We have an integrator who equips fire and rescue crews, one customer site at a time: a tunnel, a plant, a culvert network. They want a tracked robot that bends like a snake, to crawl into collapsed places, look for people and read the air before anyone follows. Call it 30 a year. It's a premium product: reliability comes before cost, but nobody wants to pay for big tooling.

Two people carry it in, so 15 kg at most without its load. Straightened out it must pass a hole 150 mm wide and 220 mm high, and be no longer than 1.4 m. It carries 5 kg of the customer's gear, does about 0.5 m/s, climbs 40°, crosses 250 mm gaps, lifts its nose on to a 400 mm ledge and turns round on the spot in a 900 mm wide passage. The operator drives by radio, needs a view all round and has to find a warm body in the dark. If radio or power drops out, it must stay where it is, on a slope too. It needs IP65, −10 to 50 °C, and 2 hours of searching on a charge with 800 m of driving in that time. Crews must be able to replace a torn track on site without opening anything sealed.

Their gas detector is fixed: 24 V and CAN, a 58 × 64 mm foot, six M3 screws 24 mm apart in two rows 56 mm apart. They'll want to shift it about, and bolt other things beside it. We have a general machine shop with sheet metal, welding and several kinds of printing, and the usual outside suppliers for castings, mouldings, electronics, textiles and finishing.

## Design

**What the hole and the ledge demand**

I allow 13.7 kg for the robot and 5 kg for its load: 18.7 kg, or 183 N. On 40° the slope pulls with 183 × sin 40° = 118 N. The width of 150 mm is the hard limit, because it decides where the tracks can go.

Two belts side by side are the obvious layout. In 150 mm they would run about 75 mm apart. To bridge a 250 mm gap a stiff base needs twice that on the ground, so a spin at a friction of 0.8 takes 0.8 × 183 × 0.5 / 4 = 18.3 Nm, or 244 N from each belt. That is more than driving up the slope, on a base that tips easily. It also can't raise its nose.

I put two track units in line instead, with a jointed spine between them. Each belt is 75 mm wide and lies flat for 269 mm. The units are one design, turned half round, so most pieces are made in pairs.

**Four joints, in the order yaw, pitch, pitch, yaw**

One yaw joint of ±90° would fold the robot only into an L. Two fold it into a U, with the tracks parallel and 290 mm apart. On 0.27 m of belt a spin then takes 0.8 × 183 × 0.27 / 4 = 9.9 Nm, or 9.9 / 0.29 = 34 N from each belt. The folded robot sweeps about 0.75 m.

Two pitch joints of ±60° lift the front half, or the unloaded rear, while the centre link stays level. That link stands on four sealed 6201 bearings, whose outer rings are the wheels. In a spin they roll along the spine's path. Driven straight in the U they scrub sideways, which I accept.

**What a joint has to turn**

- Lifting the front: 4.75 kg at 0.36 m and a 1.75 kg link at 0.05 m make about 18 Nm.
- Holding the loaded rear straight out: 4.5 kg at 0.36 m, 5 kg at 0.387 m and the link make about 36 Nm.
- Swinging the loaded rear across the floor: 93 N × 0.8 × 0.28 m = 21 Nm.

A frameless motor of 0.32 Nm, 0.6 Nm at peak, through 160:1 at 67 % gives 34 and 64 Nm. A planetary head would be cheaper, but half a degree of play would move the nose by over 4 mm, and this ratio needs several stages. A flat strain-wave unit is 24 mm long and brings its own crossed roller bearing. The hanging rear exceeds the continuous rating slightly, so the motor moves it on peak torque and the brake holds it: 0.4 Nm × 160 = 64 Nm.

Two 4 mm dowels on a 34 mm circle would carry 64 Nm alone at 150 MPa. The reducer's case is held by friction: six M3 screws on 62 mm need 2.3 kN each at a friction of 0.15, so they are class 12.9.

The cans of a pitch and a yaw joint are milled crosswise from one piece of 6061. The centre cheeks and yokes are 7075. The far side of each pitch fork has a 6801 bearing that slides in its cheek with 0.2 mm of end play, so that the reducer alone locates the joint along its axis.

**Motor, gears and pack inside the belt**

A motor with its brake is 77 mm long. Laid lengthwise with bevel gears it wouldn't fit the 72 mm between the first two bulkheads. I lay it across the unit, its tail reaching into a window of the far frame. Steel spur gears of 22, 42 and 52 teeth run in a greased pocket of the gear frame.

From 480 rpm and 1.4 Nm the pulley gets 203 rpm and about 3.1 Nm, with 5.5 Nm at peak. At 0.2 m a turn that is 0.68 m/s at 24 V. On the slope, with a deck friction of 0.25, the belts need 118 + 35 = 153 N. At a pitch radius of 31.8 mm this is 4.9 Nm: 2.4 each, or within the peak of one belt alone.

The belt slides on anodised aluminium decks. Road wheels would take the room of the 46 mm square pack. A centre guide on the belt runs in grooves of pulley, idler and decks, and takes the side load of steering. At the tip the belt stands 17 mm ahead of the frame, so rubber meets the ledge first.

**Changing a belt on site**

The idler's axle slides in slots and is clamped by serrated blocks. It can be drawn in 13 mm. On the wire side the trunk's plug, the wire clamp, the arm and the head's brackets or tray side come off, and the belt slips out sideways. If the head's rear bracket and the tray side shared the panel's screws, up to four of them would come out of a sealed panel. So both have M3 screws of their own, between the panel's. These and the two of the trunk's plug end in blind holes, which leave at least 1.1 mm of the frame's 7.5 mm. The guide has to lift over the frame and the pulley's teeth, for which I estimate only 4.5 mm of spare length.

**Eyes, tray and sleeve**

Four cameras a quarter turn apart sit in a turret, and a thermal camera looks out between two lamps in the nose. A finned cap cools the video module. The rear tray has rows of 16 × 3.4 mm slots at 24 mm, which take the detector's six screws and let it shift. A sewn leatherette sleeve keeps rubble off the spine. It is open underneath and closed by straps.

**Making thirty a year**

No piece of our own is needed more than 120 times a year, so moulds and dies don't pay. Frames, bulkheads, head and tray are milled from 6061; shafts are turned from stainless steel, axles from 7075, idlers from acetal. Side panels are routed from 2 mm phenolic laminate. Brackets, cable tees and battery cradles are printed in PA12, where hollow shapes cost nothing extra. Belt, motors, reducers, brakes, bearings, cameras and pack are bought.

**Power and the wires through the joints**

The pack holds 21.6 V × 5 Ah = 108 Wh. A trunk of two supply and two CAN cores passes close to the pitch axes and arches over the yaw joints. I estimate that full downward pitch uses 307 of its 315 mm, so its ties must be placed with care. Each joint has its own fuse and driver. All six brakes close without current.

**Assembly and service**

The joints are built into their cross links, and the centre cheeks close over them. Each track grows on its gear frame: motor, pulley, bulkheads, idler, decks, then the wire frame and panels. Head or tray, belt and wire arm follow. The units are bolted to the spine, the trunk is plugged in, and the sleeve goes on last. The pack is charged in place; replacing it means opening a sealed panel.

**Check against the brief**

- Mass, 15 kg: not shown yet. An estimated 13.7 kg leaves only 1.3 kg, so the model's masses must be added up, cables and grease included, and the first robot weighed. The estimate is 1 kg over my own budget of 12.7 kg.
- Size: met. 1,262 mm long, 195 mm high, 130 mm over the wheels; loose folds of the sleeve reach 141 mm at most.
- Payload, 5 kg: met on the level, where deck friction takes 0.25 × 183 = 46 N and the belts give 2 × 3.1 / 0.0318 = 195 N. The loaded rear outweighs the front half, so the robot can't lift that end from the floor; it must drag it up.
- Speed: met, 0.61 m/s at the pack's mean voltage and about 0.51 on a nearly empty one.
- 40° slope: torque met; grip missed on hard ground. It needs cleats that bite or a friction of at least 0.84, and more when the free wheels bear weight; at the spin's 0.8 it slides, so the cleats need a grippier rubber, chosen by trials at 40°; it may wear sooner, and above a friction of 34 / (93 × 0.28) = 1.3 a yaw joint needs its peak torque to swing the loaded rear.
- 250 mm gap: to be tested; the flat of one belt is 269 mm.
- 400 mm ledge: met for the nose, whose belt clears 485 mm at 60°. Pulling the loaded rear up after it is to be tested.
- Turning in 900 mm: met by geometry, about 750 mm.
- Driving by radio: to be tested. Rubble weakens 2.4 GHz, so the range has to be measured in a tunnel or culvert.
- View all round, and a warm body in the dark: to be tested.
- Staying put: brake torque met. A track brake holds 0.3 × 9 × 52/22 = 6.4 Nm, against 3.7 Nm if one belt bears the whole slope. Grip is missed on hard ground at 40°, as above.
- IP65: to be tested; it depends on many gaskets and cords.
- −10 to 50 °C: to be tested, the pack above all.
- 2 hours with 800 m: to be tested. I estimate 42 Wh for sensing, 34 for driving and 17 for open brakes, which leaves 15 for the spine.
- Belt change: met as to the sealed rooms, which all stay shut, as every screw that comes out of the frame beside them leaves a blind hole. The tight guide is to be tested.
- Gas detector: foot, screws, CAN and supply met. The pack's own 18 to 25.2 V would fall up to 6 V short of the 24 V asked, so a converter on the rear driver steps it up or down to 24 V. It gives 6 W, of which the detector takes 1. Beside the detector 129 × 80 mm of slotted tray stay free for other gear, between the ends of the screws in the tray's walls.
- Reliability: not shown. An endurance run in grit must find how long belt, decks and the trunk's bends last.
- Cost: not costed.

Nothing here is explosion-proof, so a methane reading is a signal to withdraw. An operator can miss it, so the power board also cuts the bus by itself at 10 % of methane's lower explosive limit, about 0.44 % by volume, or when the reading fails. After switching on it waits a minute at most for the first reading, and keeps the drives still until then. Whether 10 % is low enough has still to be worked out, as the nose meets the gas about 1 m before the detector does, and the detector's own delay adds to that. Detector and radio go off too, but the pack and the power board stay live, so the robot then stays put until it's fetched in air that the crew has measured to be clear. Until then pack and board could still ignite the gas. The integrator must say whether any site demands explosion protection; if so, the whole robot must be redesigned for it and certified.

The model that follows still lacks the grippier cleats. The robot can't be released before their rubber is chosen, the methane set point is confirmed and the integrator has answered on explosion protection.

design.py (build123d, millimetres) builds the pieces and their assembly, and ends with product, the parts list, where each made piece names the folder of its shop programs. Its other words: bodies: what moves as one, the first standing still; joins: how the copies of a body hold; joints: a tree, each at 0 in the pose drawn; couples: gears, screws, belts and cables; rolls: how it runs on the floor; cables: drawn only; order: each copy with the way it comes from, and how far; show: about six seconds of the product at work; along: threaded on before the wire is fixed; slings: cloth or cord fast to two bodies; carries: the load of its use; yearly: how many are made in a year; spec: the ratings, loads, sizes and flows of such a product; drives: what moves each axis; tools: tool points with their payload. Part 1 of 4:

FILE: design.py
"""Tracked snake rescue robot: two track units in line, and a spine of four servo joints (yaw, pitch, pitch, yaw) between them.

The rear half is the front half turned about the upright through the centre link. A track unit's pieces lie about its drive axis,
x toward the idler, with the gear side at +y and the wire side at -y. A servo joint's pieces lie along z, from its output face.
"""
import math
from bisect import bisect
from collections import defaultdict
from functools import cache
from itertools import accumulate

from build123d import *


# ---------------------------------------------------------------- axes
PITCH_X, PITCH_Z = 50, 68              # pitch axes, from the middle of the robot and from the floor
LINK = 95                              # pitch axis to yaw axis
YAW_TO_DRIVE = 82
TRACK_Z = 42
CENTRES = 365                          # drive axis to idler axis
RAISED = 44                            # degrees, at the front pitch joint
PITCH_RANGE, YAW_RANGE = 60, 90

# ---------------------------------------------------------------- fasteners and bearings
THREAD_PITCH = {2: 0.4, 2.5: 0.45, 3: 0.5, 4: 0.7, 5: 0.8, 6: 1}
CLEARANCE = {2: 2.4, 2.5: 2.9, 3: 3.4, 4: 4.5, 5: 5.5, 6: 6.6}
CAP_HEAD = {2: 3.8, 2.5: 4.5, 3: 5.5, 4: 7, 5: 8.5}
BUTTON_HEAD = {2.5: (4.7, 1.4), 4: (7.6, 2.2)}
HEX_KEY = {2: 1.5, 2.5: 2, 3: 2.5, 4: 3, 5: 4, 6: 5}
BEARINGS = {686: (6, 13, 5), 6800: (10, 19, 5), 6801: (12, 21, 5), 6901: (12, 24, 6), 6201: (12, 32, 10)}
KEYWAY = {2: (1.2, 1), 3: (1.8, 1.4), 5: (3, 2.3)}      # DIN 6885: depth in the shaft and in the hub
LEAD_IN = 0.3
PRESS, SLIP = 0.03, 0.04               # on the shaft's diameter
SEAT_GRIP, JOURNAL_GRIP = 0.01, 0.005  # N7 and k5
DRIVE_GRIP = 0.01                      # m5, on the drive shaft, which turns under the belt's pull
PLASTIC_GRIP = 0.09                    # of a bearing seat in acetal, which grows with heat
END_PLAY = 0.2                         # between the two bearings of a shaft
DOWEL_D, DOWEL_L = 4, 10
PILOT_D = 2.3                          # for tapping screws in nylon

# ---------------------------------------------------------------- seals
RING_GROOVE = (1.5, 0.75)              # width and depth in a face, for an O-ring of 1 mm
FOAM_D, FOAM_GROOVE, FOAM_OUT = 1.5, 1, 1.5            # foam cord, the depth of its groove, and how far it lies from the opening
CAN_SEAL, TURRET_SEAL, CROWN_SEAL = 55, 84, 92

# ---------------------------------------------------------------- belt and pulleys (HTD 5M)
BELT_W, BELT_TEETH, TOOTH_PITCH = 75, 187, 5
TOOTH_R, TOOTH_H, CORD_DEPTH, BELT_BACK = 1.5, 2.1, 0.57, 3.5
CLEATS, CLEAT_W, CLEAT_H = 46, 5, 3
PULLEY_TEETH, PULLEY_D, PULLEY_W = 40, 62.5, 74
GUIDE_W, GUIDE_H = 6, 3.5              # the belt's centre guide, from the land between its teeth
GUIDE_WAY, GUIDE_ROOT = GUIDE_W + 0.6, PULLEY_D - 2 * GUIDE_H - 0.8
GROOVE_D, GROOVE_CIRCLE, GROOVE_LIP = 3.4, 61.5, 0.45
PULLEY_RECESS_D, PULLEY_RECESS = 52, 22
PULLEY_HOLES, PULLEY_HOLE_D, PULLEY_HOLE_CIRCLE = 6, 11, 39
SHAFT_D, PULLEY_KEY = 15, (5, 22)
COLLAR_D, PULLEY_PLAY = 18, 0.3
IDLER_D, IDLER_CROWN, IDLER_BEARING_Y = 61, 0.4, 30
IDLER_ROOT = IDLER_D + 2 * TOOTH_H - PULLEY_D + GUIDE_ROOT
IDLER_HOLES, IDLER_HOLE_D, IDLER_HOLE_CIRCLE = 8, 10, 38
AXLE_SPIGOT_D = 8

# ---------------------------------------------------------------- side frames, panels and decks
FRAME_IN, FRAME_OUT, FRAME_H = 38.5, 48, 35
FRAME_END, RIM = 329, 2.7
NARROW_H, NARROW_TO, PANEL_FROM = 29.5, 64, 27        # the wire frame is lower at the drive end
NOSE_X, NOSE_RUN, NOSE_R = 354, 18.5, 23.5            # the oval that carries the idler
PANEL_T = 2
PANEL_IN = FRAME_OUT - PANEL_T
PANEL_SCREW_X, PANEL_SCREW_Z = (105, 175, 245, 315), 29
CARRIER_X = (128, 210, 292)            # screws of the tray sides, and at the first place of the head straps
PANEL_END_SCREWS = [(31.5, 22), (31.5, -22)]
DECK_FROM, DECK_TO, DECK_HALF, DECK_T, LEDGE = 33, 324, 44.3, 2, 31.4
DECK_SCREW_X, DECK_SCREW_Y = (90, 200, 298), 41.5
DECK_BEND, DECK_RAMP = 60, 11          # radius and length of a deck's ramps
DECK_GROOVE, KEEL_W, KEEL_H, KEEL_BEVEL = 3, 11, 2.5, 1
BULKHEAD_X, BULKHEAD_T, BULKHEAD_SCREW_Z = (36, 114, 318), 6, 18
BULKHEAD_POCKET, CABLE_WAY, CABLE_WAY_Y = (48, 48, 4.5), (10, 16), -31
VENT_AT, VENT_D = (140, 0), 2
WINDOW_H, BAY, MOTOR_WINDOW = 24, (120, 311), (47, 107)
END_PLATE_T, END_PLATE_R, END_SCREWS = 2.5, 21, (39, 25)
RACK_X, RACK_L, RACK_W, SERRATION, SERRATION_DEPTH = 358.5, 30, 16, 1, 0.4
SLOT_FROM, SLOT_TO = 352, 367
BLOCK_W, BLOCK_T, BLOCK_RECESS = 12, 4.5, (8, 1.5)
SERRATION_SHIFT = SERRATION / 4                       # turned end for end, the block sets the half steps

# ---------------------------------------------------------------- track drive
MODULE, BACKLASH = 1, 0.08
DRIVE_TEETH, MIDDLE_TEETH, PINION_TEETH = 52, 42, 22
MIDDLE_X = MODULE * (DRIVE_TEETH + MIDDLE_TEETH) / 2
MOTOR_X = MIDDLE_X + MODULE * (MIDDLE_TEETH + PINION_TEETH) / 2
GEAR_Y, GEAR_W, GEAR_FLOOR, PAD_Y = 41.5, 6, 41, 33.5
GEAR_BORE, GEAR_KEY, PINION_KEY, PIN_SEAT = 10, 3, 2, 7
MOTOR_D, MOTOR_L, MOTOR_SHAFT, MOTOR_PILOT, MOTOR_CIRCLE = 42, 66, 8, 20, 35
MOTOR_BRAKE_D, MOTOR_BRAKE_L = 38, 11

# ---------------------------------------------------------------- gear cover, yoke and outside wiring
COVER_T, COVER_SEAM = 2, 15
COVER_BACK = -37.5                     # under the gear arm
COVER_SCREWS = [(72, 28.5), (72, -28.5), (110, 0)]
ARM_T, ARM_END, ARM_POCKET = 4.5, -52.5, 2.5
ARM_OUT = FRAME_OUT + ARM_T
GEAR_ARM_SCREWS = [(9, 30.5), (9, -30.5), (-31.5, 0)]
WIRE_ARM_SCREWS = [(21.5, 22), (21.5, -22)]
YOKE_WALL, YOKE_TOP, YOKE_BASE_T = (-51, -42.5), 30, 7
YOKE_SCREWS = [(-46, 21), (-46, -11)]
YOKE_LIP = -31
TIE_POST_AT, TIE_POST, TIE_POST_STUD = (-47.5, -29), (5.5, 15), 5        # across flats, and high
CLAMP_T, CLAMP_SCREWS = 7, [(x, z) for x in (8, -7) for z in (14.5, -14.5)]
WIRE_D, WIRE_Z = 2.8, (4.5, 1.5, -1.5, -4.5)
CLAMP_WAY, CLAMP_BITE, CLAMP_RIBS = 13, 0.5, (-5, 8)
BOX_X, BOX_L, BOX_H, BOX_T, BOX_SCREWS = 61, 30, 46, 11, [(42.5, 14), (42.5, -14)]
BOX_FLANGE, BOX_WALL, BOX_WIRE_Y = 2, 2.5, 4.9
TIE_POST_D = TIE_POST[0] / math.cos(math.pi / 6)
TRUNK_D, TIE = WIRE_D * (1 + math.sqrt(2)), (2.5, 1)              # four cores in a square; a cable tie's width and thickness
# AMASS XT30U, two pairs a unit: one for the supply and one for CAN
XT30, XT30_NOSE, XT30_PITCH, XT30_CUP = (5.2, 10.2), (3.8, 8.8, 6), 5, (2.8, 3)
XT30_PLUG_L, XT30_SOCKET_L, XT30_PLAY = 3.4, 10.7, 0.2
FEED_X, FEED_Z, FEED_SLOT, FEED_FLANGE = 53, (5.6, -5.6), (8, 24), (10.6, 28, 7)

# ---------------------------------------------------------------- boards and battery
BOARD_T, BOARD_HOLES, BOARD_GAP = 1.6, (95, 25), 5
POWER_X, DRIVER_X = 171.5, 207
POWER_BOARD, POWER_SHIFT = (122, 38), 10               # a board's middle lies beside that of its holes
DRIVER_BOARD, DRIVER_SHIFT = (110, 33), -4
DRIVER_PLUGS = {"supply": (-44, 0.9), "CAN": (-33, 12.8)}
POWER_PLUGS = {"resistor": -37, "CAN": -14, "trunk": -3, "driver": 17, "switch": 35, "charger": 64}
DUMP_AT, DUMP_TAB = (31.5, 6), 1.3
PACK = (160, 46, 46)
CRADLE_WALL, CRADLE_GRIP, CRADLE_PLAY = 3, 10, 0.3
KEEPER, KEEPER_SCREWS, PACK_PAD, PACK_PAD_SET = (24, 40, 3), [(11, 10), (11, -10)], (8, 28, 2), 1.4
SWITCH_D, SOCKET_D, LEAD_HOLE_D, GROMMET_GRIP = 12, 8, 7, 0.4
GUARD_D, GUARD_H, GUARD_BORE, GUARD_FLOOR = (26, 20), 10, 15, 1.5
SWITCH_AT, SOCKET_AT, DETECTOR_LEAD = (272, 8), (292, 8), (280, -12)

# ---------------------------------------------------------------- servo joint
JOINT_D, JOINT_HALF, JOINT_CIRCLE = 70, 41, 62
PITCH_HALF, STUB_D = 45, 14            # the trunk passes between a pitch joint's cap and its cheek
STUB_SHOULDER = 2 * PITCH_HALF - END_PLAY
RATIO, OUTPUT_D, OUTPUT_CIRCLE, OUTPUT_PILOT = 160, 46, 34, 20
FLANGE_Z, WAVE_Z, REDUCER_L, REDUCER_PILOT = 10, 16, 24, 52
FRONT_BEARING_Z, REAR_BEARING_Z = 27.4, 49.5
STATOR_D, STATOR_Z, STATOR_L, WINDING, ROTOR_D, ROTOR_BORE = 50, 36, 10, 2.7, 30, 16
HOUSING_TO, NECK_BLEND = 51, 8.5
SHIELD_TO, BRAKE_Z, BRAKE_D, BRAKE_L, BRAKE_CIRCLE = 53.5, 56.5, 38, 11, 32
CAP_BORE, CAP_D, CAP_TOP, OUTLET_Z, OUTLET_TURN = 53, 56, 80.5, 69, 45
SHAFT_BORE, SHAFT_END, SHAFT_TOP, SHOULDER_D, JOINT_KEY = 4.5, 14, 70, 12.5, (3, 6)
CLIP_GROOVE, CLIP_T = (9.6, 1.1), 1    # DIN 471, for a shaft of 10
ROD_D, ROD_END, ROD_TOP, ROD_RELIEF, ROD_SLOT = 4, 4, 70.5, (2.3, 1), 1
ROD_BUSH, ROD_BUSH_Z = (6, 7, 3), 66.5
OUTPUT_MAGNET, ROTOR_MAGNET = (4, 2), (9, 21, 2)
JOINT_BOARD_D, JOINT_BOARD_Z, POST_CIRCLE, BOARD_NOTCH = 51, 72.5, 45, (5, 9)
LEAD_CIRCLE, LEAD_TURN, LEAD_WAY = 43.2, 120, (4, 9)
SEAL_GROOVE = (1.4, 0.8)
TEE_X, TEE_HALF, TEE_WALL, TEE_Y, TEE_TOP, TEE_GRIP = 49, 9, 2, (-8, 30), 33, 7
TEE_IN_Z, TEE_OUT_Y, DROP_D = 15.5, 20, 4
TEE_LID_SCREWS, TEE_TAB, TEE_SCREWS = [(-4.5, 22.3), (13, 29.5), (27, 29.5)], (3, 19), [(44.5, 4), (44.5, -4)]
DROP_FUSE, DROP_FUSES = (8.5, 8, 4), [(5, 17), (21, 17)]

# ---------------------------------------------------------------- centre link and wheels
CHEEK_T, CHEEK_R, CHEEK_ARCH, POST_Z = 6, 24, 32, 82
CHEEK_OUT = PITCH_HALF + CHEEK_T
CHEEK_SEAT = BEARINGS[6801][1] + SEAT_GRIP            # H7
POST_TIE_Y, GAP_Y = 12, -CAP_TOP / 2   # where the trunk is tied to the post and to each stub
STUB_TIE_TURN, STUB_TIE_LAG = 118, 0.35       # a stub's tie swivels, and lags behind the cross link
WHEEL_X, WHEEL_Z, WHEEL_Y, WASHER_T = 35, 16, 53.5, 1.5

# ---------------------------------------------------------------- head
HEAD_Z, HEAD_FLOOR_T, HEAD_WALL_H, HEAD_WALL, NOSE_WALL = 54, 3, 38, 3, 5
WALL_Z, FLOOR_RIM, FLOOR_BEVEL = HEAD_Z + HEAD_FLOOR_T, 3.5, 1
SEAM_Z, LID_Z = WALL_Z + FLOOR_RIM, WALL_Z + HEAD_WALL_H
LID_T, LID_PAD, LID_HOLE_D = 2, 3.5, 58
BOSS_D, BOSS_H, FLANGE_T = 7, 5, 1.6   # bosses on the floor, and the flanges of what they hold
HEAD_BACK, HEAD_NOSE = 110, 324
HEAD_FLANK = [(HEAD_NOSE, 40, 3), (313, 63, 5), (259, 63, 5), (252, 41, 12), (207, 41, 12), (197, 46, 10), (HEAD_BACK, 46, 4)]      # x, y, radius
HEAD_ROOM = [(HEAD_NOSE - NOSE_WALL, 43.5, 4.2), (315, 52, 4.2), (304, 53, 3), (301.5, 60, 4.2), (270.5, 60, 4.2), (268, 53, 3), (258.5, 52, 4.2), (254, 38, 14),
             (208, 38, 10), (200, 36, 10), (192, 36, 3), (189, 43, 4.2), (122, 43, 4.2), (119.5, 37, 3), (HEAD_BACK + HEAD_WALL, 34, 4.2)]
HEAD_SCREWS = [(x, way * y) for x, y in ((308, 57.5), (264, 57.5), (196, 40.5), (115, 41)) for way in (1, -1)]
LID_FIN_X, LID_FINS, FIN_PITCH, FIN_T = 202, 5, 6, 2.4
LID_BLEND_R, LID_BLEND_Y = 5.5, 36
EYE_Z, LAMP_Y, LAMP_D, LAMP_THREAD = 77.5, 24.5, 15, (12, 1)
WINDOW_STEPS = [(19, 2.5), (13.1, 4), (10.5, NOSE_WALL)]
ANTENNA_Y, ANTENNA_Z, ANTENNA_L, SMA = 26, 84, 155, (6.35, 0.706)       # SMA bulkhead, 1/4-36
ANTENNA_RINGS, KNUCKLE_Z = (42, 45, 53, 56), 24
STRAP_X, STRAP_W, STRAP_T, STRAP_SCREW_Y = CARRIER_X[0], 13, 5.5, 38.5
STRAP_FOOT, STRAP_RECESS_D = 8, 6.5
STRAP_PEG, PEG_HOLE_D, BRACKET_SEAT = 2.5, 3.1, 7.5
DUCT_X, DUCT_T, DUCT_SCREW_X, DUCT_Y, DUCT_HOLE_D = 289.5, 10, 8, 52.5, 7
DUCT_MOUTH, DUCT_WALL = (-6, 24), 1.5  # from and to, where the head's cable leaves the panel
TURRET_X, TURRET_D, TURRET_H, TURRET_FOOT_D = 275.5, 88, 40, 97
TURRET_Z = LID_Z + LID_T
PAD_W, PAD_OUT, PAD_IN, LENS_Z, LENS_D = 28, 46, 32.5, 22.5, 18
CAMERA_D, CAMERA_FLAT, CAMERA_SEAL_Z, CAMERA_SCREW_CIRCLE = 12, 5.3, -2, 74
TURRET_WALL, TURRET_SCREW_CIRCLE, TURRET_SCREW_TURN = 3.5, 76, 16
CROWN_D, CROWN_H, CROWN_FLOOR, CROWN_CIRCLE = 108, 9.5, 2.5, 100
CAP_T, CAP_FIN_H, CAP_BEVEL = 2, 4.5, 1
CAP_FINS, CAP_OUTER_FINS, CAP_FIN_PITCH, CAP_OUTER_X, CAP_RIB = 11, 3, 5.8, 47.6, (4, 61)
SPRING_WASHER = (3.1, 5.6, 1)
RADIO_X, RADIO, RADIO_HOLES = 158, (62, 50, 16), (54, 42)
HEAD_BOARD_X, HEAD_BOARD, HEAD_BOARD_HOLES = 240, (84, 64), (76, 56)
THERMAL_X, VIDEO_W, VIDEO_HOLES = 303, 48, 40

# ---------------------------------------------------------------- tray and gas detector
TRAY_X, TRAY_L, TRAY_Z, TRAY_H, TRAY_WALL, TRAY_FLOOR = 210, 222, 51, 13, 3, 2.5
TRAY_SIDE_T, TRAY_SCREW_PITCH, TRAY_SCREW_Z, SCALLOP_Z, FOOT_W = 4, 68, 59, 43.5, 16
TRAY_BEVEL, CARRIER_SEAT = 1.5, 3.5    # what is left under the sunk screws of tray sides and head straps
SLOT_L, SLOT_PITCH, SLOT_ROW = 16, 24, 14
DETECTOR_X, DETECTOR = 260, (58, 46, 50)
MESH_Z, MESH_PANE, MESH_PITCH, MESH_HOLE = 25, (48, 15), 4, 2

# ---------------------------------------------------------------- sleeve
SLEEVE_T, HOOK_T, BAND_T = 1.5, 3, 1.5
WAIST, CUFF = WHEEL_Y - 0.3, ARM_OUT + HOOK_T + SLEEVE_T
# The flat pattern, alike for both halves: along the spine, of which 60 degrees down take 245 at the crown, and from hem to hem
SLEEVE_FLAT, SEAM, HEM, STRAP_MARK = (250, 315), 6, 12, 115
# hem x, hem z, crown x, crown z, half width, fullness of the shoulders
SLEEVE_ROWS = [(-181, 26, -200, 89, CUFF, 7), (-165, 26, -180, 110, CUFF, 4.5), (-146, 26, -152, 122, 54, 3.2), (-105, 27, -107, 132, WAIST, 3),
               (-66, 28, -66, 129, WAIST, 3.8), (-32, 29, -34, 118, WAIST, 5), (0, 29, 0, 126, WAIST, 5), (26, 29, 18, 123, WAIST, 5),
               (52, 32, 33, 119, WAIST, 5.5), (76, 43, 46, 135, WAIST, 5), (100, 53, 59, 164, WAIST, 3.5), (122, 66, 80, 175, WAIST, 3.8),
               (147, 88, 105, 182, 54, 3.8), (163, 108, 129, 186, CUFF, 4.5), (175, 130, 148, 186, CUFF, 7)]
WAIST_ROW, ROW_STEPS, ROW_POINTS = 6, 8, 30
# ridges of the cloth: how far each stands out, and its run in x and z on either flank
SLEEVE_FOLDS = [(5, [(-177, 115), (-181, 79), (-169, 37)]), (10, [(-155, 111), (-160, 73), (-152, 21)]), (11, [(-143, 132), (-124, 99), (-134, 21)]),
                (13, [(-127, 143), (-102, 108), (-81, 39)]), (6, [(-115, 94), (-112, 58), (-95, 38)]), (8, [(-83, 61), (-55, 108), (-28, 84), (-3, 56)]),
                (6, [(-72, 50), (-44, 75), (-22, 34)]), (7, [(-11, 139), (-33, 117), (-19, 78)]), (12, [(25, 134), (10, 104), (17, 76), (25, 37)]),
                (11, [(35, 134), (27, 93), (44, 74), (69, 47)]), (10, [(65, 169), (49, 121), (55, 71)]), (13, [(73, 179), (67, 135), (89, 61)]),
                (12, [(82, 174), (96, 127), (131, 78)]), (9, [(103, 190), (120, 152), (120, 119), (145, 89)]), (6, [(125, 177), (139, 144), (164, 114)])]
FOLD_WIDE, FOLD_MOST, FURROW, LEFT_FOLDS = 6.5, 13.5, 9, 0.75
HEM_OUT, HEM_POINTS, GATHER, GATHER_ROWS, CUFF_HEM_ROWS, CUFF_ROWS = 0.7, 3, 0.8, 4, 4, 12
WAIST_BAND, CUFF_BAND = (3, CHEEK_ARCH - HOOK_T - BAND_T / 2), -53
TAB_X, TAB_W, TAB_DROP = (-92, 101), 26, 6
WAIST_TAIL, CUFF_TAIL = [(0, 13), (9.5, 36), (9.5, 72), (7, 95)], [(0, 100)]

# ================================================================ places and features
STAND, HANG = (Align.CENTER, Align.CENTER, Align.MIN), (Align.CENTER, Align.CENTER, Align.MAX)
GEAR_SIDE, WIRE_SIDE = 1, -1
ACROSS = Rot(-90, 0, 0)                # lays z along y


def flank(y):
    """The upright plane at y, seen from -y."""
    return Plane.XZ.offset(-y)


def on_flank(y, points, way=None):
    """Places at x and z on a face at y that looks outward."""
    return [Pos(x, y, z) * Rot(-90 * (way or math.copysign(1, y)), 0, 0) for x, z in points]


def on_level(z, points, way=1):
    """Places at x and y on a face that looks up or down."""
    return [Pos(x, y, z) * Rot(90 - 90 * way, 0, 0) for x, y in points]


def on_end(x, points, way=1):
    """Places at y and z on a face that looks along x."""
    return [Pos(x, y, z) * Rot(0, 90 * way, 0) for y, z in points]


def circle_of(d, count, start=0, centre=(0, 0)):
    turns = [math.radians(start + 360 * k / count) for k in range(count)]
    return [(centre[0] + d / 2 * math.cos(t), centre[1] + d / 2 * math.sin(t)) for t in turns]


def corners_of(size, centre=(0, 0)):
    return [(centre[0] + a * size[0] / 2, centre[1] + b * size[1] / 2) for a in (-1, 1) for b in (-1, 1)]


def mirrored(half):
    """An outline from its upper half."""
    return [*half, *[(x, -y, *radius) for x, y, *radius in half[::-1] if y]]


def rounded(corners):
    """A polygon; a third number at a corner is its radius."""
    if sum(a[0] * b[1] - a[1] * b[0] for a, b in zip(corners, [*corners[1:], corners[0]])) < 0:
        corners = corners[::-1]
    with BuildSketch() as outline:
        Polygon(*[corner[:2] for corner in corners], align=None)
        for x, y, *radius in corners:
            if radius:
                fillet(outline.vertices().sort_by_distance((x, y, 0))[0], radius[0])
    return outline.sketch


def widened(corners, by):
    """A rounded polygon whose corners run anticlockwise, grown all round."""
    spots, grown = [Vector(corner[:2]) for corner in corners], []
    for before, here, after, (*_, radius) in zip(spots[-1:] + spots, spots, spots[1:] + spots[:1], corners):
        into, out = (here - before).normalized(), (after - here).normalized()
        x, y, _ = here + (into + out).cross(Vector(0, 0, by)) / (1 + into.dot(out))
        grown.append((x, y, radius + math.copysign(by, into.cross(out).Z)))
    return rounded(grown)


def wrapped(*circles):
    """The outline of a band drawn round circles (x, radius) on the x axis."""
    with BuildSketch() as outline:
        for (a, ra), (b, rb) in zip(circles, circles[1:]):
            sin = (ra - rb) / (b - a)
            cos = math.sqrt(1 - sin * sin)
            add(rounded(mirrored([(b + rb * sin, rb * cos), (a + ra * sin, ra * cos)])))
        for x, r in circles:
            with Locations((x, 0)):
                Circle(r)
    return outline.sketch


def kinks(sketch):
    """The corners of a sketch at which its edges don't run on smoothly."""
    found = []
    for vertex in sketch.vertices():
        ways = [edge.tangent_at(end) for edge in sketch.edges() for end in (0, 1) if (edge.position_at(end) - Vector(vertex)).length < 1e-4]
        if len(ways) == 2 and abs(ways[0].dot(ways[1])) < 0.999:
            found.append(vertex)
    return found


def section(profile):
    """A profile of radii and heights, to be revolved about z."""
    return Plane.XZ * rounded(profile)


def stepped(start, outside, inside=None, lead=LEAD_IN):
    """The section of a turned piece. Its steps are (diameter, up to z), and each outer corner has a lead-in."""
    def line(steps):
        levels = [start, *(z for _, z in steps)]
        return [point for (d, _), low, high in zip(steps, levels, levels[1:]) for point in ((d / 2, low), (d / 2, high))]
    corners = line(outside) + line(inside or [(0, outside[-1][1])])[::-1]
    profile = []
    for before, here, after in zip(corners[-1:] + corners, corners, corners[1:] + corners[:1]):
        back, on = Vector(before) - Vector(here), Vector(after) - Vector(here)
        if here[0] and lead and on.cross(back).Z > 0:
            size = min(lead, back.length / 3, on.length / 3)
            profile += [tuple(Vector(here) + way.normalized() * size)[:2] for way in (back, on)]
        else:
            profile.append(here)
    return section(profile)


def bore(places, d, deep):
    with Locations(*places):
        Cylinder(d / 2, deep, align=HANG, mode=Mode.SUBTRACT)


def slot(place, d, run, deep):
    """Along the place's x; run is from centre to centre."""
    with BuildSketch(Plane(place)) as way:
        SlotCenterToCenter(run, d)
    extrude(way.sketch, amount=-deep, mode=Mode.SUBTRACT)


def boss(places, d, high):
    with Locations(*places):
        Cylinder(d / 2, high, align=STAND)


def seat(places, d, deep):
    """A fitting bore with its lead-in."""
    bore(places, d, deep)
    with Locations(*places):
        Cone(d / 2 - LEAD_IN, d / 2 + LEAD_IN, 2 * LEAD_IN, align=HANG, mode=Mode.SUBTRACT)


def tap(places, size, deep):
    """A blind thread, drilled three pitches deeper. A thread that runs through is a bore of its size."""
    bore(places, size, deep)
    bore(places, size - THREAD_PITCH[size], deep + 3 * THREAD_PITCH[size])


def countersink(places, size, deep):
    """For ISO 10642 heads."""
    bore(places, CLEARANCE[size], deep)
    with Locations(*places):
        Cone(size / 2, 1.12 * size, 0.62 * size, align=HANG, mode=Mode.SUBTRACT)


def keyseat(d, z, width, length):
    """In a shaft along z, on its +x side."""
    with BuildSketch(Plane.YZ.offset(d / 2 - KEYWAY[width][0])) as slot:
        with Locations((0, z)):
            SlotCenterToCenter(length, width, rotation=90)
    extrude(slot.sketch, amount=2 * width, mode=Mode.SUBTRACT)


def keyway(d, width, low, high):
    """In a hub along z, on its +x side."""
    with Locations((0, 0, low)):
        Box(d / 2 + KEYWAY[width][1], width, high - low, align=(Align.MIN, Align.CENTER, Align.MIN), mode=Mode.SUBTRACT)


def ring_groove(place, inside):
    """In a face, for an O-ring of that bore."""
    wide, deep = RING_GROOVE
    with BuildSketch(Plane(place)) as groove:
        Circle((inside + 1 + wide) / 2)
        Circle((inside + 1 - wide) / 2, mode=Mode.SUBTRACT)
    extrude(groove.sketch, amount=-deep, mode=Mode.SUBTRACT)


def foam_groove(face, opening, way=1):
    """For the cord round an opening. The face looks along its plane's z, or against it."""
    with BuildSketch(face) as groove:
        add(widened(opening, FOAM_OUT + FOAM_D / 2))
        add(widened(opening, FOAM_OUT - FOAM_D / 2), mode=Mode.SUBTRACT)
    extrude(groove.sketch, amount=FOAM_GROOVE, dir=-way * face.z_dir, mode=Mode.SUBTRACT)


def seat_of(number):
    """The bore that a bearing is pressed into, and its depth."""
    return BEARINGS[number][1] - SEAT_GRIP, BEARINGS[number][2]


def journal_of(number):
    """The journal that a bearing is pressed onto, and its length."""
    return BEARINGS[number][0] + JOURNAL_GRIP, BEARINGS[number][2]


def key_place(d, z, width):
    return Pos(d / 2 - KEYWAY[width][0], 0, z) * Rot(0, 90, 0)


# ================================================================ standard parts
def hex_socket(z, across, deep):
    with BuildSketch(Plane.XY.offset(z)) as socket:
        RegularPolygon(across / 2, 6, major_radius=False)
    extrude(socket.sketch, amount=-deep, mode=Mode.SUBTRACT)


def shank(size, length):
    return [(0, -length), (0.38 * size, -length), (size / 2, 0.12 * size - length)]


def make_cap_screw(size, length):
    r = CAP_HEAD[size] / 2
    with BuildPart() as screw:
        revolve(section([*shank(size, length), (size / 2, 0), (r, 0), (r, 0.9 * size), (r - 0.08 * size, size), (0, size)]), Axis.Z)
        hex_socket(size, HEX_KEY[size], 0.55 * size)
    return screw.part


def make_button_screw(size, length):
    d, high = BUTTON_HEAD[size]
    with BuildPart() as screw:
        revolve(section([*shank(size, length), (size / 2, 0), (d / 2, 0), (d / 2, 0.15 * high), (0.43 * d, 0.5 * high), (0.22 * d, high), (0, high)]), Axis.Z)
        hex_socket(high, 0.6 * size, 0.6 * high)
    return screw.part


def make_sunk_screw(size, length):
    with BuildPart() as screw:
        revolve(section([*shank(size, length), (size / 2, -0.62 * size), (1.12 * size, 0), (0, 0)]), Axis.Z)
        hex_socket(0, 0.65 * size, 0.44 * size)
    return screw.part


def make_cross_screw(length):
    """ISO 7046 M3, from where its cone would be 6.72 across."""
    with BuildPart() as screw:
        revolve(section([*shank(3, length), (1.5, -1.86), (2.75, -0.61), (2.75, -0.21), (0, -0.21)]), Axis.Z)
        for plane in (Plane.XZ, Plane.YZ):
            with BuildSketch(plane):
                Polygon((-1.8, 0), (-0.5, -2), (0.5, -2), (1.8, 0), align=None)
            extrude(amount=0.35, both=True, mode=Mode.SUBTRACT)
    return screw.part


def make_set_screw(size, length):
    with BuildPart() as screw:
        revolve(section([*shank(size, length), (size / 2, 0), (0, 0)]), Axis.Z)
        hex_socket(0, size / 2, 1.3 * size)
    return screw.part


def make_circlip():
    with BuildPart() as clip:
        with BuildSketch():
            with Locations((-0.3, 0)):
                Circle(CLIP_GROOVE[0] / 2 + 1.5)
            with Locations((CLIP_GROOVE[0] / 2 + 1.3, 0)):
                RectangleRounded(3.6, 7, 1.2)
                Rectangle(6, 1, mode=Mode.SUBTRACT)
                with GridLocations(0, 4, 1, 2):
                    Circle(0.75, mode=Mode.SUBTRACT)
            Circle(CLIP_GROOVE[0] / 2, mode=Mode.SUBTRACT)
        extrude(amount=CLIP_T)
    return clip.part


def make_tapping_screw(length):
    with BuildPart() as screw:
        revolve(section([(0, -length), (0.3, -length), (1.45, 2.3 - length), (1.45, 0), (2.8, 0), (2.8, 1.2), (1.8, 2.4), (0, 2.4)]), Axis.Z)
    return screw.part


def make_lock_nut():
    with BuildPart() as nut:
        with BuildSketch():
            RegularPolygon(5.5 / 2, 6, major_radius=False)
        extrude(amount=2.4)
        revolve(section([(0, 2.4), (2.6, 2.4), (2.2, 4), (0, 4)]), Axis.Z)
        bore(on_level(4, [(0, 0)]), 3, 4)
    return nut.part


def make_dowel():
    with BuildPart() as dowel:
        revolve(stepped(0, [(DOWEL_D, DOWEL_L)], lead=0.4), Axis.Z)
    return dowel.part


def make_ring(inside, outside, high):
    """A washer, spacer or ring magnet."""
    with BuildPart() as ring:
        revolve(stepped(0, [(outside, high)], [(inside, high)], lead=0), Axis.Z)
    return ring.part


def make_spring_washer():
    """DIN 7980, pressed flat."""
    with BuildPart() as washer:
        add(make_ring(*SPRING_WASHER))
        Box(SPRING_WASHER[1], 0.3, SPRING_WASHER[2], align=(Align.MIN, Align.CENTER, Align.MIN), mode=Mode.SUBTRACT)
    return washer.part


def make_disc(d, high):
    with BuildPart() as disc:
        Cylinder(d / 2, high, align=STAND)
    return disc.part


def race(number):
    inside, outside, _ = BEARINGS[number]
    return inside + 0.32 * (outside - inside)


def make_inner_ring(number):
    return make_ring(BEARINGS[number][0], race(number), BEARINGS[number][2])


def make_outer_ring(number):
    return make_ring(race(number) + 0.4, *BEARINGS[number][1:])


def make_key(width, length):
    """DIN 6885 B."""
    with BuildPart() as key:
        Box(length, width, width, align=STAND)
    return key.part


def make_o_ring(inside):
    with BuildPart() as ring:
        Torus(inside / 2 + 0.5, 0.5)
    return ring.part


def foam_cord(opening):
    """Cut to length, and bonded end to end."""
    line = widened(opening, FOAM_OUT).wire()
    with BuildPart() as cord:
        with BuildSketch(Plane(line @ 0, z_dir=line % 0)):
            Circle(FOAM_D / 2)
        sweep(path=line)
    return cord.part


def make_grommet(hole, wall):
    """It squeezes a cable that is 3 thinner than its hole."""
    with BuildPart() as grommet:
        revolve(stepped(-wall, [(hole, 0), (hole + 2, 1)], [(hole - 3 - GROMMET_GRIP, 1)], lead=0), Axis.Z)
    return grommet.part


def make_bush(d, run, length):
    """It lines a slot that a plug passes, from its rim down."""
    with BuildPart() as bush:
        for wide, high in ((d - 0.1, -length), (d + 1, 0.5)):
            with BuildSketch():
                SlotCenterToCenter(run, wide)
            extrude(amount=high)
        slot(Pos(0, 0, 0.5), d - 0.9, run, length + 0.5)
    return bush.part


# ================================================================ track unit: belt and pulleys
def belt_bends():
    """The circles (x, z, radius) round which the land between the belt's teeth runs: the pulleys, and the decks' ramps."""
    bend, z, start, end = DECK_BEND + TOOTH_H, LEDGE + DECK_T - DECK_BEND, DECK_FROM + DECK_RAMP, DECK_TO - DECK_RAMP
    return [(0, 0, PULLEY_D / 2), (start, -z, bend), (end, -z, bend), (CENTRES, 0, IDLER_D / 2 + TOOTH_H), (end, z, bend), (start, z, bend)]


def belt_line(out):
    """The closed line at that distance outside the land, from behind the drive pulley."""
    bends, normals = belt_bends(), []
    for (ax, az, ar), (bx, bz, br) in zip(bends, bends[1:] + bends[:1]):
        normals.append(math.atan2(bz - az, bx - ax) - math.acos((ar - br) / math.hypot(bx - ax, bz - az)))
    spot = lambda bend, turn: Vector(bend[0] + (bend[2] + out) * math.cos(turn), bend[1] + (bend[2] + out) * math.sin(turn))
    edges, turn = [], math.pi
    for bend, following, normal in zip(bends + bends[:1], bends[1:] + bends[:1] + [None], normals + [math.pi]):
        middle = turn + (normal - turn) % (2 * math.pi) / 2
        edges.append(Edge.make_three_point_arc(spot(bend, turn), spot(bend, middle), spot(bend, normal)))
        if following:
            edges.append(Edge.make_line(spot(bend, normal), spot(following, normal)))
        turn = normal
    return edges


def along_belt(count, out):
    """Places at even steps of the cord, that far outside the land, with y pointing outward."""
    edges = belt_line(CORD_DEPTH)
    run = [0, *accumulate(edge.length for edge in edges)]
    places = []
    for step in (run[-1] * k / count for k in range(count)):
        i = bisect(run, step) - 1
        share = (step - run[i]) / edges[i].length
        way = edges[i].tangent_at(share)
        places.append(Pos(edges[i].position_at(share)) * Rot(0, 0, 180 + math.degrees(math.atan2(way.Y, way.X))) * Pos(0, out - CORD_DEPTH))
    return places


def make_belt():
    """Its centre guide runs in grooves of pulley, idler and decks, and takes the side load of steering."""
    with BuildPart() as belt:
        with BuildSketch(Plane.XZ):
            add(Face(Wire(belt_line(BELT_BACK)), [Wire(belt_line(0))]))
            with Locations(*along_belt(BELT_TEETH, TOOTH_R - TOOTH_H)):
                Circle(TOOTH_R)
            with Locations(*along_belt(CLEATS, BELT_BACK + (CLEAT_H - 0.5) / 2)):
                Trapezoid(CLEAT_W, CLEAT_H + 0.5, 80)
        extrude(amount=BELT_W / 2, both=True)
        with BuildSketch(Plane.XZ):
            add(Face(Wire(belt_line(BELT_BACK / 2)), [Wire(belt_line(-GUIDE_H))]))
        extrude(amount=GUIDE_W / 2, both=True)
    return belt.part


PULLEY_HUB_TO = PULLEY_W / 2 - PULLEY_RECESS


def toothed_bar():
    """The section of HTD 5M pulley stock."""
    with BuildSketch() as bar:
        Circle(PULLEY_D / 2)
        with PolarLocations(GROOVE_CIRCLE / 2, PULLEY_TEETH):
            Circle(GROOVE_D / 2, mode=Mode.SUBTRACT)
        fillet(kinks(bar), GROOVE_LIP)
    return bar.sketch


def pulley_section(outside):
    half = PULLEY_W / 2
    return stepped(-half, [(outside, -GUIDE_WAY / 2), (GUIDE_ROOT, GUIDE_WAY / 2), (outside, half)],
                   [(PULLEY_RECESS_D, -PULLEY_HUB_TO), (SHAFT_D, PULLEY_HUB_TO), (PULLEY_RECESS_D, half)], lead=0)


def make_drive_pulley():
    """It slides on to its key, and lies between two collars. A recess passes over the gear frame's bearing boss."""
    with BuildPart() as pulley:
        extrude(toothed_bar(), amount=PULLEY_W / 2, both=True)
        revolve(pulley_section(PULLEY_D + 1), Axis.Z, mode=Mode.INTERSECT)
        seat(on_level(PULLEY_HUB_TO, [(0, 0)]), SHAFT_D, PULLEY_W)
        bore(on_level(PULLEY_HUB_TO, circle_of(PULLEY_HOLE_CIRCLE, PULLEY_HOLES, 30)), PULLEY_HOLE_D, PULLEY_W)
        keyway(SHAFT_D, PULLEY_KEY[0], -PULLEY_HUB_TO, PULLEY_HUB_TO)
    return pulley.part


COLLAR_AT = -PULLEY_HUB_TO - PULLEY_PLAY


def make_drive_shaft():
    journal, width = BEARINGS[6901][0] + DRIVE_GRIP, BEARINGS[6901][2]
    with BuildPart() as shaft:
        revolve(stepped(-FRAME_IN - width, [(journal, COLLAR_AT), (SHAFT_D - SLIP, PULLEY_HUB_TO), (COLLAR_D, PULLEY_HUB_TO + 1.5), (SHAFT_D, PAD_Y),
                                            (journal, GEAR_Y), (GEAR_BORE - SLIP, GEAR_Y + GEAR_W)]), Axis.Z)
        keyseat(SHAFT_D, 0, *PULLEY_KEY)
        keyseat(GEAR_BORE, GEAR_Y + GEAR_W / 2, GEAR_KEY, GEAR_W)
    return shaft.part


def make_pulley_collar():
    """The wire frame's bearing holds it against the shaft's shoulder."""
    with BuildPart() as collar:
        revolve(stepped(-FRAME_IN, [(SHAFT_D, COLLAR_AT - 2.5), (COLLAR_D, COLLAR_AT)], [(BEARINGS[6901][0] + 0.1, COLLAR_AT)]), Axis.Z)
    return collar.part


def make_idler():
    """Smooth and crowned, with a groove for the belt's guide."""
    r, half, seat_r = IDLER_D / 2, PULLEY_W / 2, (BEARINGS[6901][1] - PLASTIC_GRIP) / 2
    floor = IDLER_BEARING_Y - END_PLAY
    end = [(IDLER_ROOT / 2, GUIDE_WAY / 2), (r, GUIDE_WAY / 2), (r, half / 2), (r - IDLER_CROWN, half), (seat_r + LEAD_IN, half), (seat_r, half - LEAD_IN), (seat_r, floor), (10, floor)]
    with BuildPart() as idler:
        revolve(section(mirrored(end)), Axis.Z)
        bore(on_level(half, circle_of(IDLER_HOLE_CIRCLE, IDLER_HOLES)), IDLER_HOLE_D, PULLEY_W)
    return idler.part


def make_idler_axle():
    journal, end = journal_of(6901)[0], FRAME_IN + 5
    with BuildPart() as axle:
        revolve(stepped(-end, [(AXLE_SPIGOT_D - 0.1, -FRAME_IN), (journal, -IDLER_BEARING_Y), (15, IDLER_BEARING_Y), (journal, FRAME_IN), (AXLE_SPIGOT_D - 0.1, end)]), Axis.Z)
        for way in (1, -1):
            tap(on_level(way * end, [(0, 0)], way), 4, 11)
    return axle.part


# ================================================================ track unit: gears and motor
def involute_teeth(teeth):
    """Spur teeth of 20 degrees, one of them on +x."""
    pitch = MODULE * teeth / 2
    base, tip, root = pitch * math.cos(math.radians(20)), pitch + MODULE, pitch - 1.25 * MODULE
    inv = lambda r: math.tan(a := math.acos(min(base / r, 1))) - a
    half = lambda r: (math.pi * MODULE / 2 - BACKLASH) / (2 * pitch) + inv(pitch) - inv(r)
    foot = root + 0.4 * MODULE
    edges = []
    for turn in (2 * math.pi * k / teeth for k in range(teeth)):
        spot = lambda r, angle: Vector(r * math.cos(turn + angle), r * math.sin(turn + angle))
        gap = math.pi / teeth
        edges += [Edge.make_three_point_arc(*[spot(r, -half(r)) for r in (foot, pitch, tip)]), Edge.make_line(spot(tip, -half(tip)), spot(tip, half(tip))),
                  Edge.make_three_point_arc(*[spot(r, half(r)) for r in (tip, pitch, foot)]),
                  Edge.make_three_point_arc(spot(foot, half(foot)), spot(root, gap), spot(foot, 2 * gap - half(foot)))]
    return Face(Wire(edges))


def keyed_gear(teeth, d, key):
    with BuildPart() as gear:
        extrude(involute_teeth(teeth), amount=GEAR_W)
        seat(on_level(0, [(0, 0)], -1), d, GEAR_W)
        keyway(d, key, 0, GEAR_W)
    return gear.part


def make_drive_gear():
    return keyed_gear(DRIVE_TEETH, GEAR_BORE, GEAR_KEY)


def make_pinion():
    return keyed_gear(PINION_TEETH, MOTOR_SHAFT, PINION_KEY)


def make_middle_gear():
    outside, width = seat_of(686)
    with BuildPart() as gear:
        extrude(involute_teeth(MIDDLE_TEETH), amount=GEAR_W)
        seat(on_level(GEAR_W, [(0, 0)]), outside, width)
        bore(on_level(GEAR_W, [(0, 0)]), round(outside) - 2, GEAR_W)
    return gear.part


def make_gear_pin():
    journal, width = journal_of(686)
    with BuildPart() as pin:
        revolve(stepped(PAD_Y, [(PIN_SEAT + PRESS, GEAR_FLOOR), (8, GEAR_Y + GEAR_W - width), (journal, GEAR_Y + GEAR_W)]), Axis.Z)
    return pin.part


MOTOR_SCREWS = circle_of(MOTOR_CIRCLE, 4, 45)


def make_gearmotor():
    """Brake, motor and planetary head."""
    with BuildPart() as motor:
        revolve(stepped(-MOTOR_L - MOTOR_BRAKE_L, [(MOTOR_BRAKE_D, -MOTOR_L), (MOTOR_D - 2, -28), (MOTOR_D, 0), (MOTOR_PILOT - SLIP, 2)], [(0, -10), (MOTOR_SHAFT + 0.1, 2)], lead=0.5), Axis.Z)
        bore(on_level(0, MOTOR_SCREWS), 3, 7)
    return motor.part


def make_gearmotor_shaft():
    with BuildPart() as shaft:
        revolve(stepped(-9.9, [(MOTOR_SHAFT, GEAR_Y - PAD_Y - 1), (MOTOR_SHAFT - SLIP, GEAR_Y + GEAR_W - PAD_Y)]), Axis.Z)
        keyseat(MOTOR_SHAFT, GEAR_Y + GEAR_W / 2 - PAD_Y, PINION_KEY, GEAR_W)
    return shaft.part


# ================================================================ track unit: frames, panels and covers
PANEL_SCREWS = [(x, way * PANEL_SCREW_Z) for x in PANEL_SCREW_X for way in (1, -1)]
CARRIER_SCREWS = {"front": [(STRAP_X, way * PANEL_SCREW_Z) for way in (1, -1)], "rear": [(x, PANEL_SCREW_Z) for x in CARRIER_X]}
BULKHEAD_SCREWS = [(x, way * BULKHEAD_SCREW_Z) for x in BULKHEAD_X for way in (1, -1)]
END_PLATE_SCREWS = corners_of(END_SCREWS, (NOSE_X - 1, 0))
DECK_SCREWS = [(x, way * DECK_SCREW_Y) for x in DECK_SCREW_X for way in (1, -1)]
END_PLATE_IN = FRAME_OUT - END_PLATE_T

def frame_outline(side, low=NARROW_H):
    back = FRAME_H if side == GEAR_SIDE else low
    step = [] if side == GEAR_SIDE else [(NARROW_TO + 1, FRAME_H, 1.5), (NARROW_TO - 3, low, 3)]
    tip = NOSE_X + NOSE_RUN / 2
    with BuildSketch() as outline:
        add(rounded(mirrored([(tip, NOSE_R), (FRAME_END + 3.5, NOSE_R, 6), (FRAME_END, FRAME_H, 4), *step, (0, back)])))
        Circle(back)
        with Locations((tip, 0)):
            Circle(NOSE_R)
    return outline.sketch


def panel_outline(side, play=0.0):
    """Inside the frame's rim, between the idler's oval and the gear cover or the wire arm."""
    edge, low = FRAME_H - RIM - play, NARROW_H - RIM - play
    back = [(MOTOR_X, edge)] if side == GEAR_SIDE else [(NARROW_TO + 2, edge), (NARROW_TO - 2, low), (PANEL_FROM + play, low)]
    with BuildSketch() as outline:
        add(rounded(mirrored([(FRAME_END + 3 - play, 15), (FRAME_END - 2.2 - play, edge), *back])))
        with Locations((NOSE_X - NOSE_RUN / 2, 0)):
            Circle(NOSE_R + play, mode=Mode.SUBTRACT)
        if side == GEAR_SIDE:
            with Locations((MOTOR_X, 0)):
                Circle(FRAME_H + play, mode=Mode.SUBTRACT)
        fillet(kinks(outline), 1.7 - play)
    return outline.sketch


def window(x_from, x_to):
    return mirrored([(x_to, WINDOW_H, 5.5), (x_from, WINDOW_H, 5.5)])


def make_bay_cord():
    return foam_cord(window(*BAY))


def make_motor_cord():
    return foam_cord(window(*MOTOR_WINDOW))


def side_frame(side):
    """What both frames have: rim, panel bed, deck ledges, and the oval with the idler's slot."""
    thick, windows = FRAME_OUT - FRAME_IN, [window(*BAY)] + [window(*MOTOR_WINDOW)] * (side == WIRE_SIDE)
    with BuildPart() as frame:
        with BuildSketch(flank(side * FRAME_IN)):
            add(frame_outline(side))
        extrude(amount=-side * thick)
        if side == WIRE_SIDE:
            with BuildSketch(flank(side * FRAME_IN)):
                add(frame_outline(side, LEDGE))
            extrude(amount=DECK_HALF + 0.2 - FRAME_IN)
        with BuildSketch(flank(side * FRAME_OUT)):
            add(panel_outline(side))
        extrude(amount=side * PANEL_T, mode=Mode.SUBTRACT)
        with BuildSketch(flank(side * FRAME_OUT)):
            with Locations((NOSE_X, 0)):
                SlotCenterToCenter(NOSE_RUN, 2 * END_PLATE_R + 0.3)
        extrude(amount=side * END_PLATE_T, mode=Mode.SUBTRACT)
        with BuildSketch(flank(side * FRAME_IN)):
            with Locations(*[(DECK_FROM - 4, way * (LEDGE + 5)) for way in (1, -1)]):
                RectangleRounded(DECK_TO, 10, 3.2, align=(Align.MIN, Align.CENTER))
        extrude(amount=-side * (DECK_HALF + 0.2 - FRAME_IN), mode=Mode.SUBTRACT)
        with BuildSketch(flank(side * FRAME_IN)):
            add([rounded(opening) for opening in windows])
            with Locations(((SLOT_FROM + SLOT_TO) / 2, 0)):
                SlotCenterToCenter(SLOT_TO - SLOT_FROM, AXLE_SPIGOT_D + 0.1)
        extrude(amount=-side * thick, mode=Mode.SUBTRACT)
        for opening in windows:
            foam_groove(flank(side * PANEL_IN), opening, -side)
        bore(on_flank(side * PANEL_IN, PANEL_SCREWS), 3, thick)
        tap(on_flank(side * PANEL_IN, CARRIER_SCREWS["rear"] + CARRIER_SCREWS["front"][1:]), 3, 4.9)      # blind, as they come out on site
        bore(on_flank(side * END_PLATE_IN, END_PLATE_SCREWS), 3, thick)
        for way in (1, -1):
            bore(on_level(way * LEDGE, [(x, side * DECK_SCREW_Y) for x in DECK_SCREW_X[1:]], way), 2.5, LEDGE - WINDOW_H)
        countersink(on_flank(side * PANEL_IN, BULKHEAD_SCREWS[2:]), 3, thick)
    return frame.part


def make_gear_frame():
    bearing, width = seat_of(6901)
    with BuildPart() as frame:
        add(side_frame(GEAR_SIDE))
        with BuildSketch(flank(FRAME_IN)):
            Circle(round(bearing) / 2 + 4)
            add(wrapped((MIDDLE_X, 7), (MOTOR_X, MOTOR_D / 2 + 1)))
        extrude(amount=FRAME_IN - PAD_Y)
        with BuildSketch(flank(FRAME_OUT)):
            add(wrapped((0, DRIVE_TEETH / 2 + 1.6), (MOTOR_X, MOTOR_D / 2 + 1)))
        extrude(amount=FRAME_OUT - GEAR_FLOOR, mode=Mode.SUBTRACT)
        seat(on_flank(PAD_Y, [(0, 0)], -1), bearing, width)
        bore(on_flank(PAD_Y, [(0, 0)], -1), round(bearing) - 4, 10)
        seat(on_flank(PAD_Y, [(MOTOR_X, 0)], -1), MOTOR_PILOT, 10)
        bore(on_flank(GEAR_FLOOR, [(MIDDLE_X, 0)]), PIN_SEAT, 10)
        countersink(on_flank(GEAR_FLOOR, BULKHEAD_SCREWS[:2] + [(MOTOR_X + x, z) for x, z in MOTOR_SCREWS]), 3, 10)
        bore(on_flank(FRAME_OUT, COVER_SCREWS + GEAR_ARM_SCREWS), 4, 10)
        for way in (1, -1):
            tap(on_level(way * LEDGE, [(DECK_SCREW_X[0], DECK_SCREW_Y)], way), 2.5, 7)
    return frame.part


FREE_SEAT = BEARINGS[6901][1] + SEAT_GRIP


def make_wire_frame():
    """It slides on over the outer ring of the drive shaft's bearing, H7."""
    bearing, width = FREE_SEAT, BEARINGS[6901][2]
    with BuildPart() as frame:
        add(side_frame(WIRE_SIDE))
        seat(on_flank(-FRAME_IN, [(0, 0)], 1), bearing, width + END_PLAY)
        bore(on_flank(-FRAME_IN, [(0, 0)], 1), round(bearing) - 4, width + 1)
        countersink(on_flank(-PANEL_IN, BULKHEAD_SCREWS[:2]), 3, 10)
        bore(on_flank(-PANEL_IN, PANEL_END_SCREWS), 3, 10)
        bore(on_flank(-FRAME_OUT, CLAMP_SCREWS), 2.5, 10)
        tap(on_flank(-PANEL_IN, BOX_SCREWS), 2.5, 4.5)
        bore(on_flank(-FRAME_OUT, WIRE_ARM_SCREWS), 4, 10)
        for way in (1, -1):
            bore(on_level(way * LEDGE, [(DECK_SCREW_X[0], -DECK_SCREW_Y)], way), 2.5, LEDGE - WINDOW_H)
    return frame.part


def board_screws(side):
    return corners_of(BOARD_HOLES, (POWER_X if side == GEAR_SIDE else DRIVER_X, 0))


DUCT_SCREWS = [(DUCT_X + way * DUCT_SCREW_X, 0) for way in (1, -1)]


def vented(side, front):
    """Each bay breathes through a membrane in its left panel."""
    return front == (side == GEAR_SIDE)


def side_panel(side, front):
    face = side * FRAME_OUT
    with BuildPart() as panel:
        with BuildSketch(flank(face)):
            add(panel_outline(side, 0.15))
            if side == WIRE_SIDE:
                with Locations((FEED_X, 0)):
                    RectangleRounded(FEED_SLOT[0] + 0.2, FEED_SLOT[1] + 0.2, 2, mode=Mode.SUBTRACT)
            if side == GEAR_SIDE and front:
                with Locations((DUCT_X, sum(DUCT_MOUTH) / 2)):
                    SlotOverall(DUCT_MOUTH[1] - DUCT_MOUTH[0], 8, rotation=90, mode=Mode.SUBTRACT)
        extrude(amount=side * PANEL_T)
        bore(on_flank(face, PANEL_SCREWS + CARRIER_SCREWS["front" if front else "rear"] + DUCT_SCREWS * front), CLEARANCE[3], PANEL_T)
        if side == WIRE_SIDE or not front:
            bore(on_flank(face, board_screws(side)), CLEARANCE[3], PANEL_T)
        if vented(side, front):
            bore(on_flank(face, [VENT_AT]), VENT_D, PANEL_T)
        if side == WIRE_SIDE:
            bore(on_flank(face, PANEL_END_SCREWS), CLEARANCE[3], PANEL_T)
            bore(on_flank(face, BOX_SCREWS), CLEARANCE[2.5], PANEL_T)
        if side == WIRE_SIDE and not front:       # main switch, charging socket and the gas detector's lead
            for place, d in ((SWITCH_AT, SWITCH_D + 0.2), (SOCKET_AT, SOCKET_D + 0.2), (DETECTOR_LEAD, LEAD_HOLE_D)):
                bore(on_flank(face, [place]), d, PANEL_T)
    return panel.part


def make_front_gear_panel():
    return side_panel(GEAR_SIDE, True)


def make_front_wire_panel():
    return side_panel(WIRE_SIDE, True)


def make_rear_gear_panel():
    return side_panel(GEAR_SIDE, False)


def make_rear_wire_panel():
    return side_panel(WIRE_SIDE, False)


def make_deck():
    """The belt's teeth ride up its round ends and slide on it, and the belt's guide runs in its keel. It bears the unit's weight on the ground."""
    top = LEDGE + DECK_T
    with BuildPart() as deck:
        with BuildSketch(Plane.XY.offset(LEDGE)):
            with Locations((DECK_FROM, 0)):
                RectangleRounded(DECK_TO - DECK_FROM, 2 * DECK_HALF, 2, align=(Align.MIN, Align.CENTER))
        extrude(amount=DECK_T)
        with BuildSketch(Plane.YZ.offset(DECK_FROM)) as keel:
            with Locations((0, LEDGE)):
                Rectangle(KEEL_W, KEEL_H, align=(Align.CENTER, Align.MAX))
            chamfer(keel.vertices().group_by(Axis.Y)[0], KEEL_BEVEL)
        extrude(amount=DECK_TO - DECK_FROM)
        with Locations((DECK_FROM, 0, top)):
            Box(DECK_TO, GUIDE_WAY, DECK_GROOVE, align=(Align.MIN, Align.CENTER, Align.MAX), mode=Mode.SUBTRACT)
        for end, way in ((DECK_FROM, 1), (DECK_TO, -1)):
            with BuildSketch(Plane.XZ):
                with Locations((end + way * DECK_RAMP / 2, top)):
                    Rectangle(DECK_RAMP, 2 * DECK_T)
                with Locations((end + way * DECK_RAMP, top - DECK_BEND)):
                    Circle(DECK_BEND, mode=Mode.SUBTRACT)
            extrude(amount=DECK_HALF, both=True, mode=Mode.SUBTRACT)
        bore(on_level(top, DECK_SCREWS), CLEARANCE[2.5], DECK_T)
    return deck.part


def make_end_bulkhead():
    """Its pocket, on +x, lightens it, and in the rear unit locates a battery cradle. The decks' keels are bedded in its notches."""
    with BuildPart() as wall:
        with BuildSketch(Plane.YZ):
            Rectangle(2 * FRAME_IN, 2 * LEDGE)
            with GridLocations(0, 2 * LEDGE, 1, 2):
                RectangleRounded(KEEL_W + 0.3, 2 * KEEL_H + 0.3, 1.6, mode=Mode.SUBTRACT)
        extrude(amount=BULKHEAD_T / 2, both=True)
        with BuildSketch(Plane.YZ.offset(BULKHEAD_T / 2)):
            RectangleRounded(*BULKHEAD_POCKET[:2], 9)
        extrude(amount=-BULKHEAD_POCKET[2], mode=Mode.SUBTRACT)
        for way in (1, -1):
            tap(on_flank(way * FRAME_IN, [(0, BULKHEAD_SCREW_Z), (0, -BULKHEAD_SCREW_Z)]), 3, 8.5)
    return wall.part


def make_middle_bulkhead():
    """The plugs of the trunk and the motor pass its slot. In the rear unit it cools the braking resistor."""
    with BuildPart() as wall:
        add(make_end_bulkhead())
        slot(on_end(BULKHEAD_T / 2, [(CABLE_WAY_Y, 0)])[0], *CABLE_WAY, BULKHEAD_T)
        bore(on_end(BULKHEAD_T / 2, [DUMP_AT]), 3, BULKHEAD_T)
    return wall.part


def make_end_plate():
    with BuildPart() as plate:
        with BuildSketch():
            SlotCenterToCenter(NOSE_RUN, 2 * END_PLATE_R)
            with Locations((RACK_X - NOSE_X, 0)):
                Rectangle(RACK_L + 0.3, RACK_W + 0.3, mode=Mode.SUBTRACT)
        extrude(amount=END_PLATE_T)
        countersink(on_level(END_PLATE_T, [(x - NOSE_X, y) for x, y in END_PLATE_SCREWS]), 3, END_PLATE_T)
    return plate.part


def serrations(z, count, way):
    """Vee grooves along y, in a face at z that looks up or down."""
    with BuildSketch(Plane.XZ) as grooves:
        with Locations((SERRATION_SHIFT, 0)), GridLocations(SERRATION, 0, count, 1):
            add(rounded([(-SERRATION_DEPTH, z), (0, z - way * SERRATION_DEPTH), (SERRATION_DEPTH, z)]))
    extrude(grooves.sketch, amount=RACK_W, both=True, mode=Mode.SUBTRACT)


RACK_GROOVES, BLOCK_GROOVES, MESH = RACK_L - 1, BLOCK_W + 1, 2 * SERRATION_DEPTH - SERRATION / 2


def make_serrated_plate():
    with BuildPart() as plate:
        with BuildSketch():
            RectangleRounded(RACK_L, RACK_W, 0.6)
            with Locations(((SLOT_FROM + SLOT_TO) / 2 - RACK_X, 0)):
                SlotCenterToCenter(SLOT_TO - SLOT_FROM, CLEARANCE[4], mode=Mode.SUBTRACT)
        extrude(amount=END_PLATE_T)
        serrations(END_PLATE_T, RACK_GROOVES, 1)
    return plate.part


def make_serrated_block():
    with BuildPart() as block:
        with BuildSketch():
            RectangleRounded(BLOCK_W, BLOCK_W, 0.6)
        extrude(amount=BLOCK_T)
        bore(on_level(BLOCK_T, [(0, 0)]), CLEARANCE[4], BLOCK_T)
        slot(Pos(-BLOCK_W / 2, 0, BLOCK_T), BLOCK_RECESS[0], BLOCK_W, BLOCK_RECESS[1])
        serrations(0, BLOCK_GROOVES, -1)
    return block.part


def make_gear_cover():
    """It shuts the whole gear pocket, which is packed with grease, and runs on under the gear arm."""
    with BuildPart() as cover:
        with BuildSketch():
            add(wrapped((COVER_BACK + FRAME_H, FRAME_H), (MOTOR_X, FRAME_H)))
        extrude(amount=COVER_T)
        bore(on_level(COVER_T, COVER_SCREWS + GEAR_ARM_SCREWS), CLEARANCE[4], COVER_T)
    return cover.part
